Subject: Clear 96-well plate for absorbance assays

Hello,

Our diagnostics laboratories need a clear, flat-bottom 96-well assay plate. Technicians and robots fill it by pipette, shake or incubate it, read it with light passing straight down through the wells, and throw it away. We expect to use 2,000,000 a year. It must be a cheap product.

It has to work with the equipment we own. The base is 127.76 x 85.48 mm, within 0.25 mm near the corners and 0.5 mm along the sides, with 3.18 mm corner radii (ANSI/SLAS 1). Grippers need the medium flange of ANSI/SLAS 3: 6.10 mm high, with at least 1.27 mm of flat on top. Wells follow ANSI/SLAS 4: 9.00 mm pitch, A1 at 14.38 and 11.24 mm from the left and back edges. Our loose lids fit plate tops of 122.5 to 124.5 by 80.5 to 82.3 mm. The reader drawer passes plates up to 16 mm tall.

Each well must take 340 µL without overflowing; 200 µL is the usual fill. The reader needs a flat, clear window at least 5 mm across under every well, from 400 to 750 nm. The windows must stay at least 1 mm off the bench.

Some plates are sealed with adhesive film, rolled on by hand at about 40 N. Every well must seal separately, and a stray drop on top should not run into a well.

Plates are stacked. They may slip no more than 1.5 mm to any side, and the wells must not touch the plate below. Robots squeeze a plate with up to 20 N, on the long sides or the ends, and must lift the top one without dragging the next. We also spin plates at 800 g with 200 µL in each well, standing on their bottom edge.

Plates see -20 to 50 °C, watery buffers, dilute ethanol and dilute bleach. They are not autoclaved. An empty plate should weigh under 55 g, since it all becomes waste. Staff must see at a glance which corner is A1.

Regards,
Laboratory purchasing

**Design reasoning**

## What the instruments fix, and what is left

The standards fix the base, the flange and the well centres. Twelve columns and eight rows at 9 mm, centred on the base, put A1 at (127.76 - 99) / 2 = 14.38 mm and (85.48 - 63) / 2 = 11.24 mm. What remains is the shape of the wells, how they hang in the frame, the top, and the stacking.

The spin is the heaviest load. With the plate at its 55 g limit and 96 x 0.2 = 19.2 g of liquid, the force is 0.0742 kg x 9.81 x 800 = 580 N. It all passes to the skirt's lower edge. The gripper's 20 N is small, but it acts sideways on a thin wall.

## One piece, with the wells hung from a deck

| Choice | Option | Result |
|---|---|---|
| Body | Frame with a bonded clear bottom | 96 sealed joints and a second piece; loses on cost |
| | **One moulding** | No joint touches the sample |
| Forming | Thermoformed sheet | Each 9 x 9 mm cell stretches about 3.7 times, so 1.3 mm sheet averages 0.35 mm; no good for flat windows |
| | **Injection moulding** | Sets floor and wall thickness separately |
| Between wells | Solid block | Adds about 20 g, giving 67 g; thick sections sink |
| | Separate cups | The deck alone carries the spin and fails |
| | **Cups joined by webs** | Light and deep |
| Top | Flat deck | A stray drop can run into a well |
| | **Raised rims** | Each well has its own seal and barrier |

The separate cups fail clearly. Take the 580 N as spread over the 79 mm between the long walls: the moment is 580 x 79 / 8 = 5,700 Nmm. A deck 120 mm long and 1.3 mm thick has a section modulus of 34 mm³, so the stress is about 170 MPa. Polystyrene crazes from 25 to 30 MPa. Support from the end walls lowers the figure, but not sixfold.

Webs down to the cups' feet turn the deck into a grid 11.85 mm deep. Between two rows, twelve webs and the deck give about 640 mm³, or 8.9 MPa on average. The webs also help the tool. Cups 8.6 mm across at 9 mm pitch leave only 0.4 mm between them at the deck, too thin for a steel blade. The webs fill that gap, 1.5 mm wide at the feet and 1.9 mm at the deck.

## 340 µL in a 9 mm pitch

The bore is 6.94 mm under its lead-in and tapers 1.5° a side to 6.4 mm at the floor. Its mean area is 35 mm², so 340 µL needs 9.7 mm of depth. I make the well 10.65 mm deep, of which the top 0.5 mm is a lead-in for pipette tips. It holds 375 µL to the brim, and 340 µL stops about 0.9 mm below it.

The cup walls are 0.86 mm thick under the deck and 0.94 mm at the floor. The floor is 1.0 mm thick. A 0.2 mm radius at its edge leaves a flat 6.0 mm across. Underneath, the window is sunk 0.6 mm inside a foot ring, so the ring takes any scratches.

The height adds up from the well: 10.65 depth + 1.0 floor + 0.6 recess + 1.85 under the feet = 14.10 mm.

## Sealing film and stray drops

Each rim stands 0.4 mm above the deck and has a land 0.5 mm wide. An edge bead runs round the deck at the same height, so the film meets one plane. A rim's land is about 12.8 mm²; a flat deck would offer 37 mm² per well, so the rims raise the roller's pressure nearly three times. If one rim took the whole 40 N, it would see 3.1 MPa.

## Skirt, gripper and ribs

The skirt and upper wall are 1.3 mm thick. The upper wall measures 123.5 x 81.5 mm at its foot, inside the lids' range. That leaves a ledge with 1.29 mm of flat on the long sides and 1.43 mm on the ends, after its edge and root radii. The ledge is 1.5 mm thick because a squeeze on the skirt bends it.

Ten ribs lead gripper and spin loads between the wall and the wells: three on each long side and two on each end. Each is 1.0 mm thick at its root, less than the wall, and enters between two outer wells, where it blends into both cups.

The upper wall has one corner cut by 6 mm beside A1. The base keeps four equal corners, so nests are unaffected.

## Stopping a stack before the wells touch

The skirt drops over the plate below. With nothing to stop it, the upper plate would come to rest with its foot rings on the rims beneath. So eight of the ribs run down to toes 1.5 mm above the base, and these land on the edge bead. The foot rings then clear the rims by 0.35 mm and the windows by 0.95 mm. A 10° ramp joins toes to cups, so a plate set down askew finds no step to catch on. The two middle ribs slope up to the ledge and do not take part.

Side play is 0.80 mm across and 0.94 mm along, each way from centre.

## Material and tool

| Piece | Material | Process | What it asks of the shape |
|---|---|---|---|
| Plate, 1 off | Clear medical polystyrene | Injection moulding, straight pull | Draft on every wall, no undercut, hidden gate and ejector marks |

Polystyrene is cheap, clear over the reader's range, and stands the listed liquids and temperatures. Polypropylene resists more solvents but is hazy. Polycarbonate is tougher but costs more, and nothing here needs it.

At an assumed 20 s cycle and 6,000 hours a year, one cavity makes 1.08 million plates, so two make 2.16 million, 8% over the need.

- **Draft:** 1° on walls, cups and ribs, 1.5° in the bores, 5° on the rims.
- **Gate:** at the foot of the back skirt, in a flat 0.25 mm deep. A scar up to that height stays behind the skirt's face, away from windows and rims.
- **Ejection:** 77 pads of 2.5 mm under the deck, one between every four wells, and a post on each of the eight deep ribs. No pin touches a window or a rim.

There are no bought parts.

## From mould to bag

1. Mould the plate and lift it out by robot.
2. Nip off the runner and let the plate cool flat.
3. Inspect for short wells, flash, specks and warp.
4. Blow clean with ionised air, stack and bag.

## Check against the brief

| Target | Verdict |
|---|---|
| Base 127.76 x 85.48 mm, within 0.25 mm near the corners and 0.5 mm along the sides, radius 3.18 mm | Not shown: draft takes 0.21 mm off by the flange top, and 0.42 mm is missing there at the 8 mm wide gate flat, halfway along the back. That leaves 0.04 and 0.08 mm for moulding spread, so the base must be drawn 0.1 mm larger |
| Flange 6.10 mm high, flat at least 1.27 mm | Height met. Flat not shown: 1.28 mm at the narrowest, at the gate flat, has no room for tolerance; the upper wall must come in 0.1 mm on each long side |
| Pitch and A1 position | Met |
| Lid fit | Met: 123.5 x 81.5 mm at the foot, 123.2 x 81.2 mm at the top |
| Height under 16 mm | Met: 14.10 mm |
| 340 µL | Met: 375 µL to the brim |
| Window at least 5 mm | Met: 6.0 mm |
| Windows 1 mm off the bench | Met: 2.45 mm; foot rings 1.85 mm |
| Clear from 400 to 750 nm | Met by the material; moulded haze to be tested |
| Separate seals, 40 N roller | To be tested with the film |
| Stray drops kept out | To be tested: the rims are 0.4 mm high, and a large drop stands taller; if it gets in, they must be raised |
| Stack slip under 1.5 mm, wells clear | Slip met: 0.94 mm at most to any side. Wells 0.35 mm clear as drawn, less warp, which is to be measured; longer toes would add room |
| 20 N grip, next plate left behind | To be tested |
| 800 g spin | To be tested |
| -20 to 50 °C, listed liquids | Met at rest: polystyrene softens only from about 80 °C and resists these liquids. Dilute ethanol can craze it under stress, so the spin test must include it |
| Under 55 g | Met: 44.5 cm³ x 1.05 = 47 g |
| A1 visible | Met: cut corner |
| 2,000,000 a year | Not shown: 8% must cover rejects and stops, on an assumed cycle. If a moulder can't confirm it, the tool needs more cavities |
| Cheap | Not costed: tool and plate must be priced before release |

These weak spots stay open:

- **Spin:** stress peaks where the middle ribs end, at an estimated 23 MPa at 1000 g. The 800 g asked for gives 18 MPa, against crazing from 25 MPa. 1000 g isn't cleared. The peak needs a detailed stress calculation, and deeper middle ribs if it comes out too high.
- **Grip on the ends:** the two end ribs stand 54 mm apart, and the skirt between them is soft. I estimate 0.7 mm of bend at 26 N against 0.94 mm of play. A grip of about 35 N would pinch the plate below. If 20 N does so in the test, each end needs a third rib.
- **Rib roots:** the plastic is thickest where ribs fill the gap between two cups, and it may sink slightly there, away from the windows but beside the outer rims. Should the film leak there, the blends must be thinned.
- **Height:** 14.10 mm is below the usual 14.35 mm nominal, so washers and pipetting robots should be set to the real height. The laboratories have yet to say whether theirs can be.
- **Solvents:** acetone and aromatics attack the plate, so its data sheet must rule them out.

design.py (build123d, millimetres) builds the pieces and their assembly, and ends with product, the parts list, where each made piece names the folder of its shop programs. Its other words: bodies: what moves as one, the first standing still; order: each copy with the way it comes from, and how far; carries: the load of its use; yearly: how many are made in a year; spec: the ratings, loads, sizes and flows of such a product.

FILE: design.py
"""Clear 96-well flat-bottom assay plate, 340 µL a well: one polystyrene moulding."""
from math import radians, tan

from build123d import *


HEIGHT = 14.1
WALL = 1.3  # skirt, upper wall and deck
STEP, STEP_R = 1.5, 0.4  # the ledge, which a gripper on the skirt bends, and its root radius
DRAFT, SHALLOW_DRAFT = 1, 5  # walls, cups and ribs; rims, pads and recesses
EDGE_R = 0.3

# Skirt: SBS plate, with the ANSI/SLAS 1 footprint and the ANSI/SLAS 3 medium flange, flat on top for 1.27 or more
LENGTH, WIDTH, BASE_R = 127.76, 85.48, 3.18
FLANGE_H, FLANGE_R = 6.1, 0.2
FLAT_W, FLAT_DEPTH = 9, 0.25  # a flat on the back sinks the gate's scar, within the base's tolerance
FLAT_FLANK, FLAT_DRAFT = 30, 0.6
LEAD_IN = 0.5  # depth of the chamfers in the skirt's mouth and the wells' mouths

# Upper wall, at its foot: SBS top, which takes a loose lid or the skirt of the next plate
BODY_L, BODY_W, BODY_R = 123.5, 81.5, 1
KEY = 6  # cut corner at well A1
BEAD_W, RIM_H = 1.1, 0.4  # edge bead and well rims end in one plane, for sealing film

# Wells: ANSI/SLAS 4, centred on the base, which puts A1 at 14.38 and 11.24 from its edges
COLUMNS, ROWS, PITCH = 12, 8, 9
MOUTH_D, RIM_D, CUP_D = 6.94, 8.6, 8.6
DEPTH, TAPER = 10.65, 1.5  # 375 µL to the brim
MOUTH_ANGLE, FLOOR_R = 30, 0.2
FLOOR = 1
WINDOW_D = 6.6
WINDOW_RECESS = 0.6  # a foot ring keeps each window from scratches
BLEND_R = 0.4  # of the webs that join cup to cup and cup to rib

# Ribs run from the wall in between two wells: three to each long side, two to each end
RIB = 1  # at the root
RIB_X, RIB_Y = 4 * PITCH, 3 * PITCH
STACK_Z = 1.5  # the eight outer ribs reach down to here as toes, which stand on the edge bead of the plate below
RAMP_OUT, RAMP = 2.5, 10  # toes ramp down from this far outside the outer wells' centres, at this angle

# Ejector seats: a pad under the deck between every four wells, and a post on each outer rib
PAD_D, PAD_H = 2.5, 0.2
POST_D, POST_OUT = 2.2, 5.5  # POST_OUT: from the outer wells' centre line

DECK_Z = HEIGHT - RIM_H
CEILING_Z = DECK_Z - WALL
STEP_Z = FLANGE_H - STEP
FLOOR_Z = HEIGHT - DEPTH
FOOT_Z = FLOOR_Z - FLOOR - WINDOW_RECESS
FIELD_L, FIELD_W = (COLUMNS - 1) * PITCH, (ROWS - 1) * PITCH
CEILING = Plane((0, 0, CEILING_Z), x_dir=(1, 0, 0), z_dir=(0, 0, -1))  # cups and ribs hang from it


def body_outline(inset=0):
    """Plan of the upper wall with its cut corner, inset from the outside of its foot."""
    with BuildSketch() as outline:
        Rectangle(BODY_L, BODY_W)
        chamfer(outline.vertices().group_by(Axis.X)[0].sort_by(Axis.Y)[-1], KEY)
        if inset:
            offset(amount=-inset, kind=Kind.INTERSECTION)
        fillet(outline.vertices(), BODY_R / 2 if inset else BODY_R)
    return outline.sketch


def pocket():
    """The room between four cups, with round tips and an ejector pad in its ceiling."""
    depth = CEILING_Z - FOOT_Z
    with BuildPart() as room:
        with BuildSketch(Plane.XY.offset(FOOT_Z)):
            Rectangle(PITCH, PITCH)
            with GridLocations(PITCH, PITCH, 2, 2):
                Circle(CUP_D / 2 + BLEND_R, mode=Mode.SUBTRACT)
            offset(amount=BLEND_R + depth * tan(radians(DRAFT)))
        extrude(amount=depth, taper=DRAFT)
        with BuildSketch(CEILING):
            Circle(PAD_D / 2)
        extrude(amount=PAD_H, taper=SHALLOW_DRAFT, mode=Mode.SUBTRACT)
    return room.part


def well_block():
    """All that hangs from the deck, before it is bored: cups, ribs and posts, blended into one another."""
    ramp_y = FIELD_W / 2 + RAMP_OUT
    slope = tan(radians(RAMP))
    with BuildPart() as block:
        # The plan is drawn one blend radius too large; taking that off again rounds every inside corner
        with BuildSketch(CEILING):
            Rectangle(FIELD_L, FIELD_W)
            with GridLocations(PITCH, PITCH, COLUMNS, ROWS):
                Circle(CUP_D / 2 + BLEND_R)
            with GridLocations(RIB_X, 0, 3, 1):
                Rectangle(RIB + 2 * BLEND_R, WIDTH)
            with GridLocations(0, 2 * RIB_Y, 1, 2):
                Rectangle(LENGTH, RIB + 2 * BLEND_R)
            with GridLocations(2 * RIB_X, FIELD_W + 2 * POST_OUT, 2, 2):
                Circle(POST_D / 2 + BLEND_R)
            with GridLocations(FIELD_L + 2 * POST_OUT, 2 * RIB_Y, 2, 2):
                Circle(POST_D / 2 + BLEND_R)
            offset(amount=-BLEND_R)
        extrude(amount=CEILING_Z - STACK_Z, taper=DRAFT)

        # The cups end above the toes, with a ramp between them that the plate below cannot catch on
        with BuildSketch():
            Rectangle(FIELD_L + 2 * (RAMP_OUT + FOOT_Z / slope), FIELD_W + 2 * (RAMP_OUT + FOOT_Z / slope))
        extrude(amount=FOOT_Z, taper=90 - RAMP, mode=Mode.SUBTRACT)
        with BuildSketch(), GridLocations(PITCH, PITCH, COLUMNS, ROWS):
            Circle(CUP_D / 2)
        extrude(amount=FOOT_Z, mode=Mode.SUBTRACT)

        # The two middle ribs rise from the cups' feet to the step
        with BuildSketch(Plane.YZ):
            Polygon((ramp_y, 0), (WIDTH / 2, 0), (WIDTH / 2, STEP_Z), (BODY_W / 2, STEP_Z), (ramp_y, FOOT_Z), align=None)
            mirror(about=Plane.YZ)
        extrude(amount=RIB, both=True, mode=Mode.SUBTRACT)

        with GridLocations(PITCH, PITCH, COLUMNS - 1, ROWS - 1):
            add(pocket(), mode=Mode.SUBTRACT)
        with BuildSketch(Plane.XY.offset(FOOT_Z)), GridLocations(PITCH, PITCH, COLUMNS, ROWS):
            Circle(WINDOW_D / 2)
        extrude(amount=WINDOW_RECESS, taper=SHALLOW_DRAFT, mode=Mode.SUBTRACT)
    return block.part


def underside():
    """The open room inside the skirt and the upper wall."""
    with BuildPart() as room:
        with BuildSketch():
            RectangleRounded(LENGTH - 2 * WALL, WIDTH - 2 * WALL, BASE_R - WALL)
        extrude(amount=STEP_Z, taper=DRAFT)
        fillet(room.edges().group_by(Axis.Z)[-1], EDGE_R)
        with BuildSketch(Plane.XY.offset(STEP_Z)):
            add(body_outline(WALL))
        extrude(amount=CEILING_Z - STEP_Z, taper=DRAFT)
        fillet(room.edges().group_by(Axis.Z)[-1], EDGE_R)
    return room.part


def well_bore():
    """The room in one well: a tapered bore with a flat floor and a lead-in at its mouth."""
    mouth_r = MOUTH_D / 2
    brim_r = mouth_r + LEAD_IN * tan(radians(MOUTH_ANGLE))
    floor_r = mouth_r - (DEPTH - LEAD_IN) * tan(radians(TAPER))
    with BuildPart() as bore:
        with BuildSketch(Plane.XZ) as section:
            Polygon((0, FLOOR_Z), (floor_r, FLOOR_Z), (mouth_r, HEIGHT - LEAD_IN), (brim_r, HEIGHT), (0, HEIGHT),
                    align=None)
            fillet(section.vertices().group_by(Axis.Y)[0].sort_by(Axis.X)[-1], FLOOR_R)
        revolve(axis=Axis.Z)
    return bore.part


def make_plate():
    room, block, bore = underside(), well_block(), well_bore()
    with BuildPart() as plate:
        # Skirt and upper wall
        with BuildSketch():
            RectangleRounded(LENGTH, WIDTH, BASE_R)
        extrude(amount=FLANGE_H, taper=DRAFT)
        fillet(plate.edges().group_by(Axis.Z)[-1], FLANGE_R)
        with BuildSketch(Plane.XY.offset(FLANGE_H)):
            add(body_outline())
        extrude(amount=HEIGHT - FLANGE_H, taper=DRAFT)
        step = plate.faces().filter_by(Plane.XY).sort_by(Axis.Z)[-2]
        fillet(step.inner_wires()[0].edges(), STEP_R)
        fillet(plate.edges().group_by(Axis.Z)[-1], EDGE_R)

        # Deck, sunk inside the edge bead and hollowed from below
        with BuildSketch(Plane.XY.offset(HEIGHT)):
            add(body_outline(BEAD_W))
        extrude(amount=-RIM_H, taper=SHALLOW_DRAFT, mode=Mode.SUBTRACT)
        add(room, mode=Mode.SUBTRACT)
        chamfer(plate.faces().sort_by(Axis.Z)[0].inner_wires()[0].edges(), LEAD_IN)

        # Flat for the gate, up the middle of the back skirt
        with BuildSketch(), Locations((0, WIDTH / 2)):
            Trapezoid(FLAT_W, 2 * FLAT_DEPTH, FLAT_FLANK, rotation=180)
        extrude(amount=FLANGE_H, taper=-FLAT_DRAFT, mode=Mode.SUBTRACT)

        # Wells
        add(block & room)
        with BuildSketch(Plane.XY.offset(DECK_Z)), GridLocations(PITCH, PITCH, COLUMNS, ROWS):
            Circle(RIM_D / 2)
        extrude(amount=RIM_H, taper=SHALLOW_DRAFT)
        with GridLocations(PITCH, PITCH, COLUMNS, ROWS):
            add(bore, mode=Mode.SUBTRACT)
    return plate.part


if __name__ == "__main__":
    plate = make_plate()
    assembly = Compound(children=[
        Location((0, 0, 0)) * plate,  # Plate-1
    ])

GRAMS = 47
WEIGHT = 0.46  # N, empty
SKIRT_GRIP = [0, -WIDTH / 2, FLANGE_H / 2]
WELL_A1 = [-FIELD_L / 2, FIELD_W / 2, HEIGHT]

# Film peeled straight along the plate, at an assumed 0.5 N a mm of adhesive: the edge bead holds it across the whole
# width at each end, a column of rims at its near and far edges, and between columns only the two side beads
COLUMN_PEEL = [(-4.3, 0.7), (-3.8, 17), (-3, 7), (0, 4.7), (3, 7), (3.8, 17), (4.3, 0.7)]
PEEL = [[0, 0], [0.8, 40], [1.2, 0.7],
        *[[round((BODY_L - FIELD_L) / 2 + column * PITCH + past, 2), newtons]
          for column in range(COLUMNS) for past, newtons in COLUMN_PEEL],
        [BODY_L - 1.2, 0.7], [BODY_L - 0.8, 37], [BODY_L, 0]]

product = {
    "name": "96-well flat-bottom assay plate, 340 µL",
    "yearly": 2000000,
    "pieces": {"Plate": {"folder": "plate", "material": "PS medical", "finish": "clear"}},
    "bodies": {"plate": ["Plate-1"]},
    "order": [{"put": ["Plate-1"]}],
    "carries": [{"on": ["Plate-1"], "newtons": 50}],  # a roller that presses sealing film on
    "spec": {
        "size": [LENGTH, WIDTH, HEIGHT],
        "grams": GRAMS,
        "mates": [["Plate-1", "SBS plate"], ["Plate-1", "SBS top"], ["Plate-1", "wells 96"]],
        "wetted": ["Plate-1"],
        "meets": ["water", "ethanol", "bleach"],  # ethanol and bleach only diluted, as in assays and wiping
        "range_c": [-20, 60],
        "rcf": 1000,  # standing on its skirt, with 200 µL in each well
        "loads": [  # a robot's gripper, on a long side and on an end
            {"on": "Plate-1", "newtons": 26, "way": [0, 1, 0], "at": SKIRT_GRIP},
            {"on": "Plate-1", "newtons": 26, "way": [1, 0, 0], "at": [-LENGTH / 2, 0, FLANGE_H / 2]},
        ],
        "acts": [
            {"act": "lift", "mate": "bench", "from": 0, "to": 30, "grip": "Plate-1", "at": SKIRT_GRIP,
             "by": ["weight"], "curve": [[0, 0], [0.5, WEIGHT], [30, WEIGHT]], "source": "worked"},
            # Both long sides give together, under pads 10 wide at the middle ribs
            {"act": "plate grip", "mate": "gripper", "from": 0, "to": 0.09, "grip": "Plate-1", "at": SKIRT_GRIP,
             "by": ["stiffness of the ribbed skirt"], "curve": [[0, 0], [0.09, 15]], "source": "worked"},
            # Nests differ: this one is assumed to have a 4 N spring, a 30 degree lead-in and friction 0.3
            {"act": "plate in nest", "mate": "SBS nest", "from": 0, "to": 6, "grip": "Plate-1", "at": SKIRT_GRIP,
             "by": ["the nest's spring, rubbing on the skirt"],
             "curve": [[0, -WEIGHT], [2, -WEIGHT], [3.5, 5], [4.5, 2], [5.8, 2], [6, 5]], "source": "worked"},
            # The tips go in freely; the 1 N at the floor is a light touch that the hand sets
            {"act": "dip pipette into a column of wells", "mate": "tip 200", "from": 0, "to": DEPTH,
             "hold": "Plate-1", "at": WELL_A1, "by": ["the well's floor"],
             "curve": [[0, 0], [DEPTH - 0.1, 0], [DEPTH, 1]], "source": "worked"},
            # A loose lid of about 20 g, which is sold apart
            {"act": "plate lid", "mate": "SBS lid", "from": 0, "to": 7, "hold": "Plate-1",
             "at": [0, -BODY_W / 2, HEIGHT], "by": ["the lid's weight"],
             "curve": [[0, 0], [0.5, 0.2], [7, 0.2]], "source": "worked"},
            # A rubber roller pressed with 50 N, at an assumed rolling drag of 8%
            {"act": "roll film on", "mate": "sealing film", "from": 0, "to": BODY_L, "hold": "Plate-1",
             "at": [-BODY_L / 2, 0, HEIGHT], "by": ["the roller's drag on rims and edge bead"],
             "curve": [[0, 0], [3, 4], [BODY_L - 3, 4], [BODY_L, 0]], "source": "worked"},
            {"act": "seal peel", "mate": "sealing film", "from": 0, "to": BODY_L, "hold": "Plate-1",
             "at": [BODY_L / 2, 0, HEIGHT], "by": ["adhesive"], "curve": PEEL, "source": "worked"},
        ],
    },
}
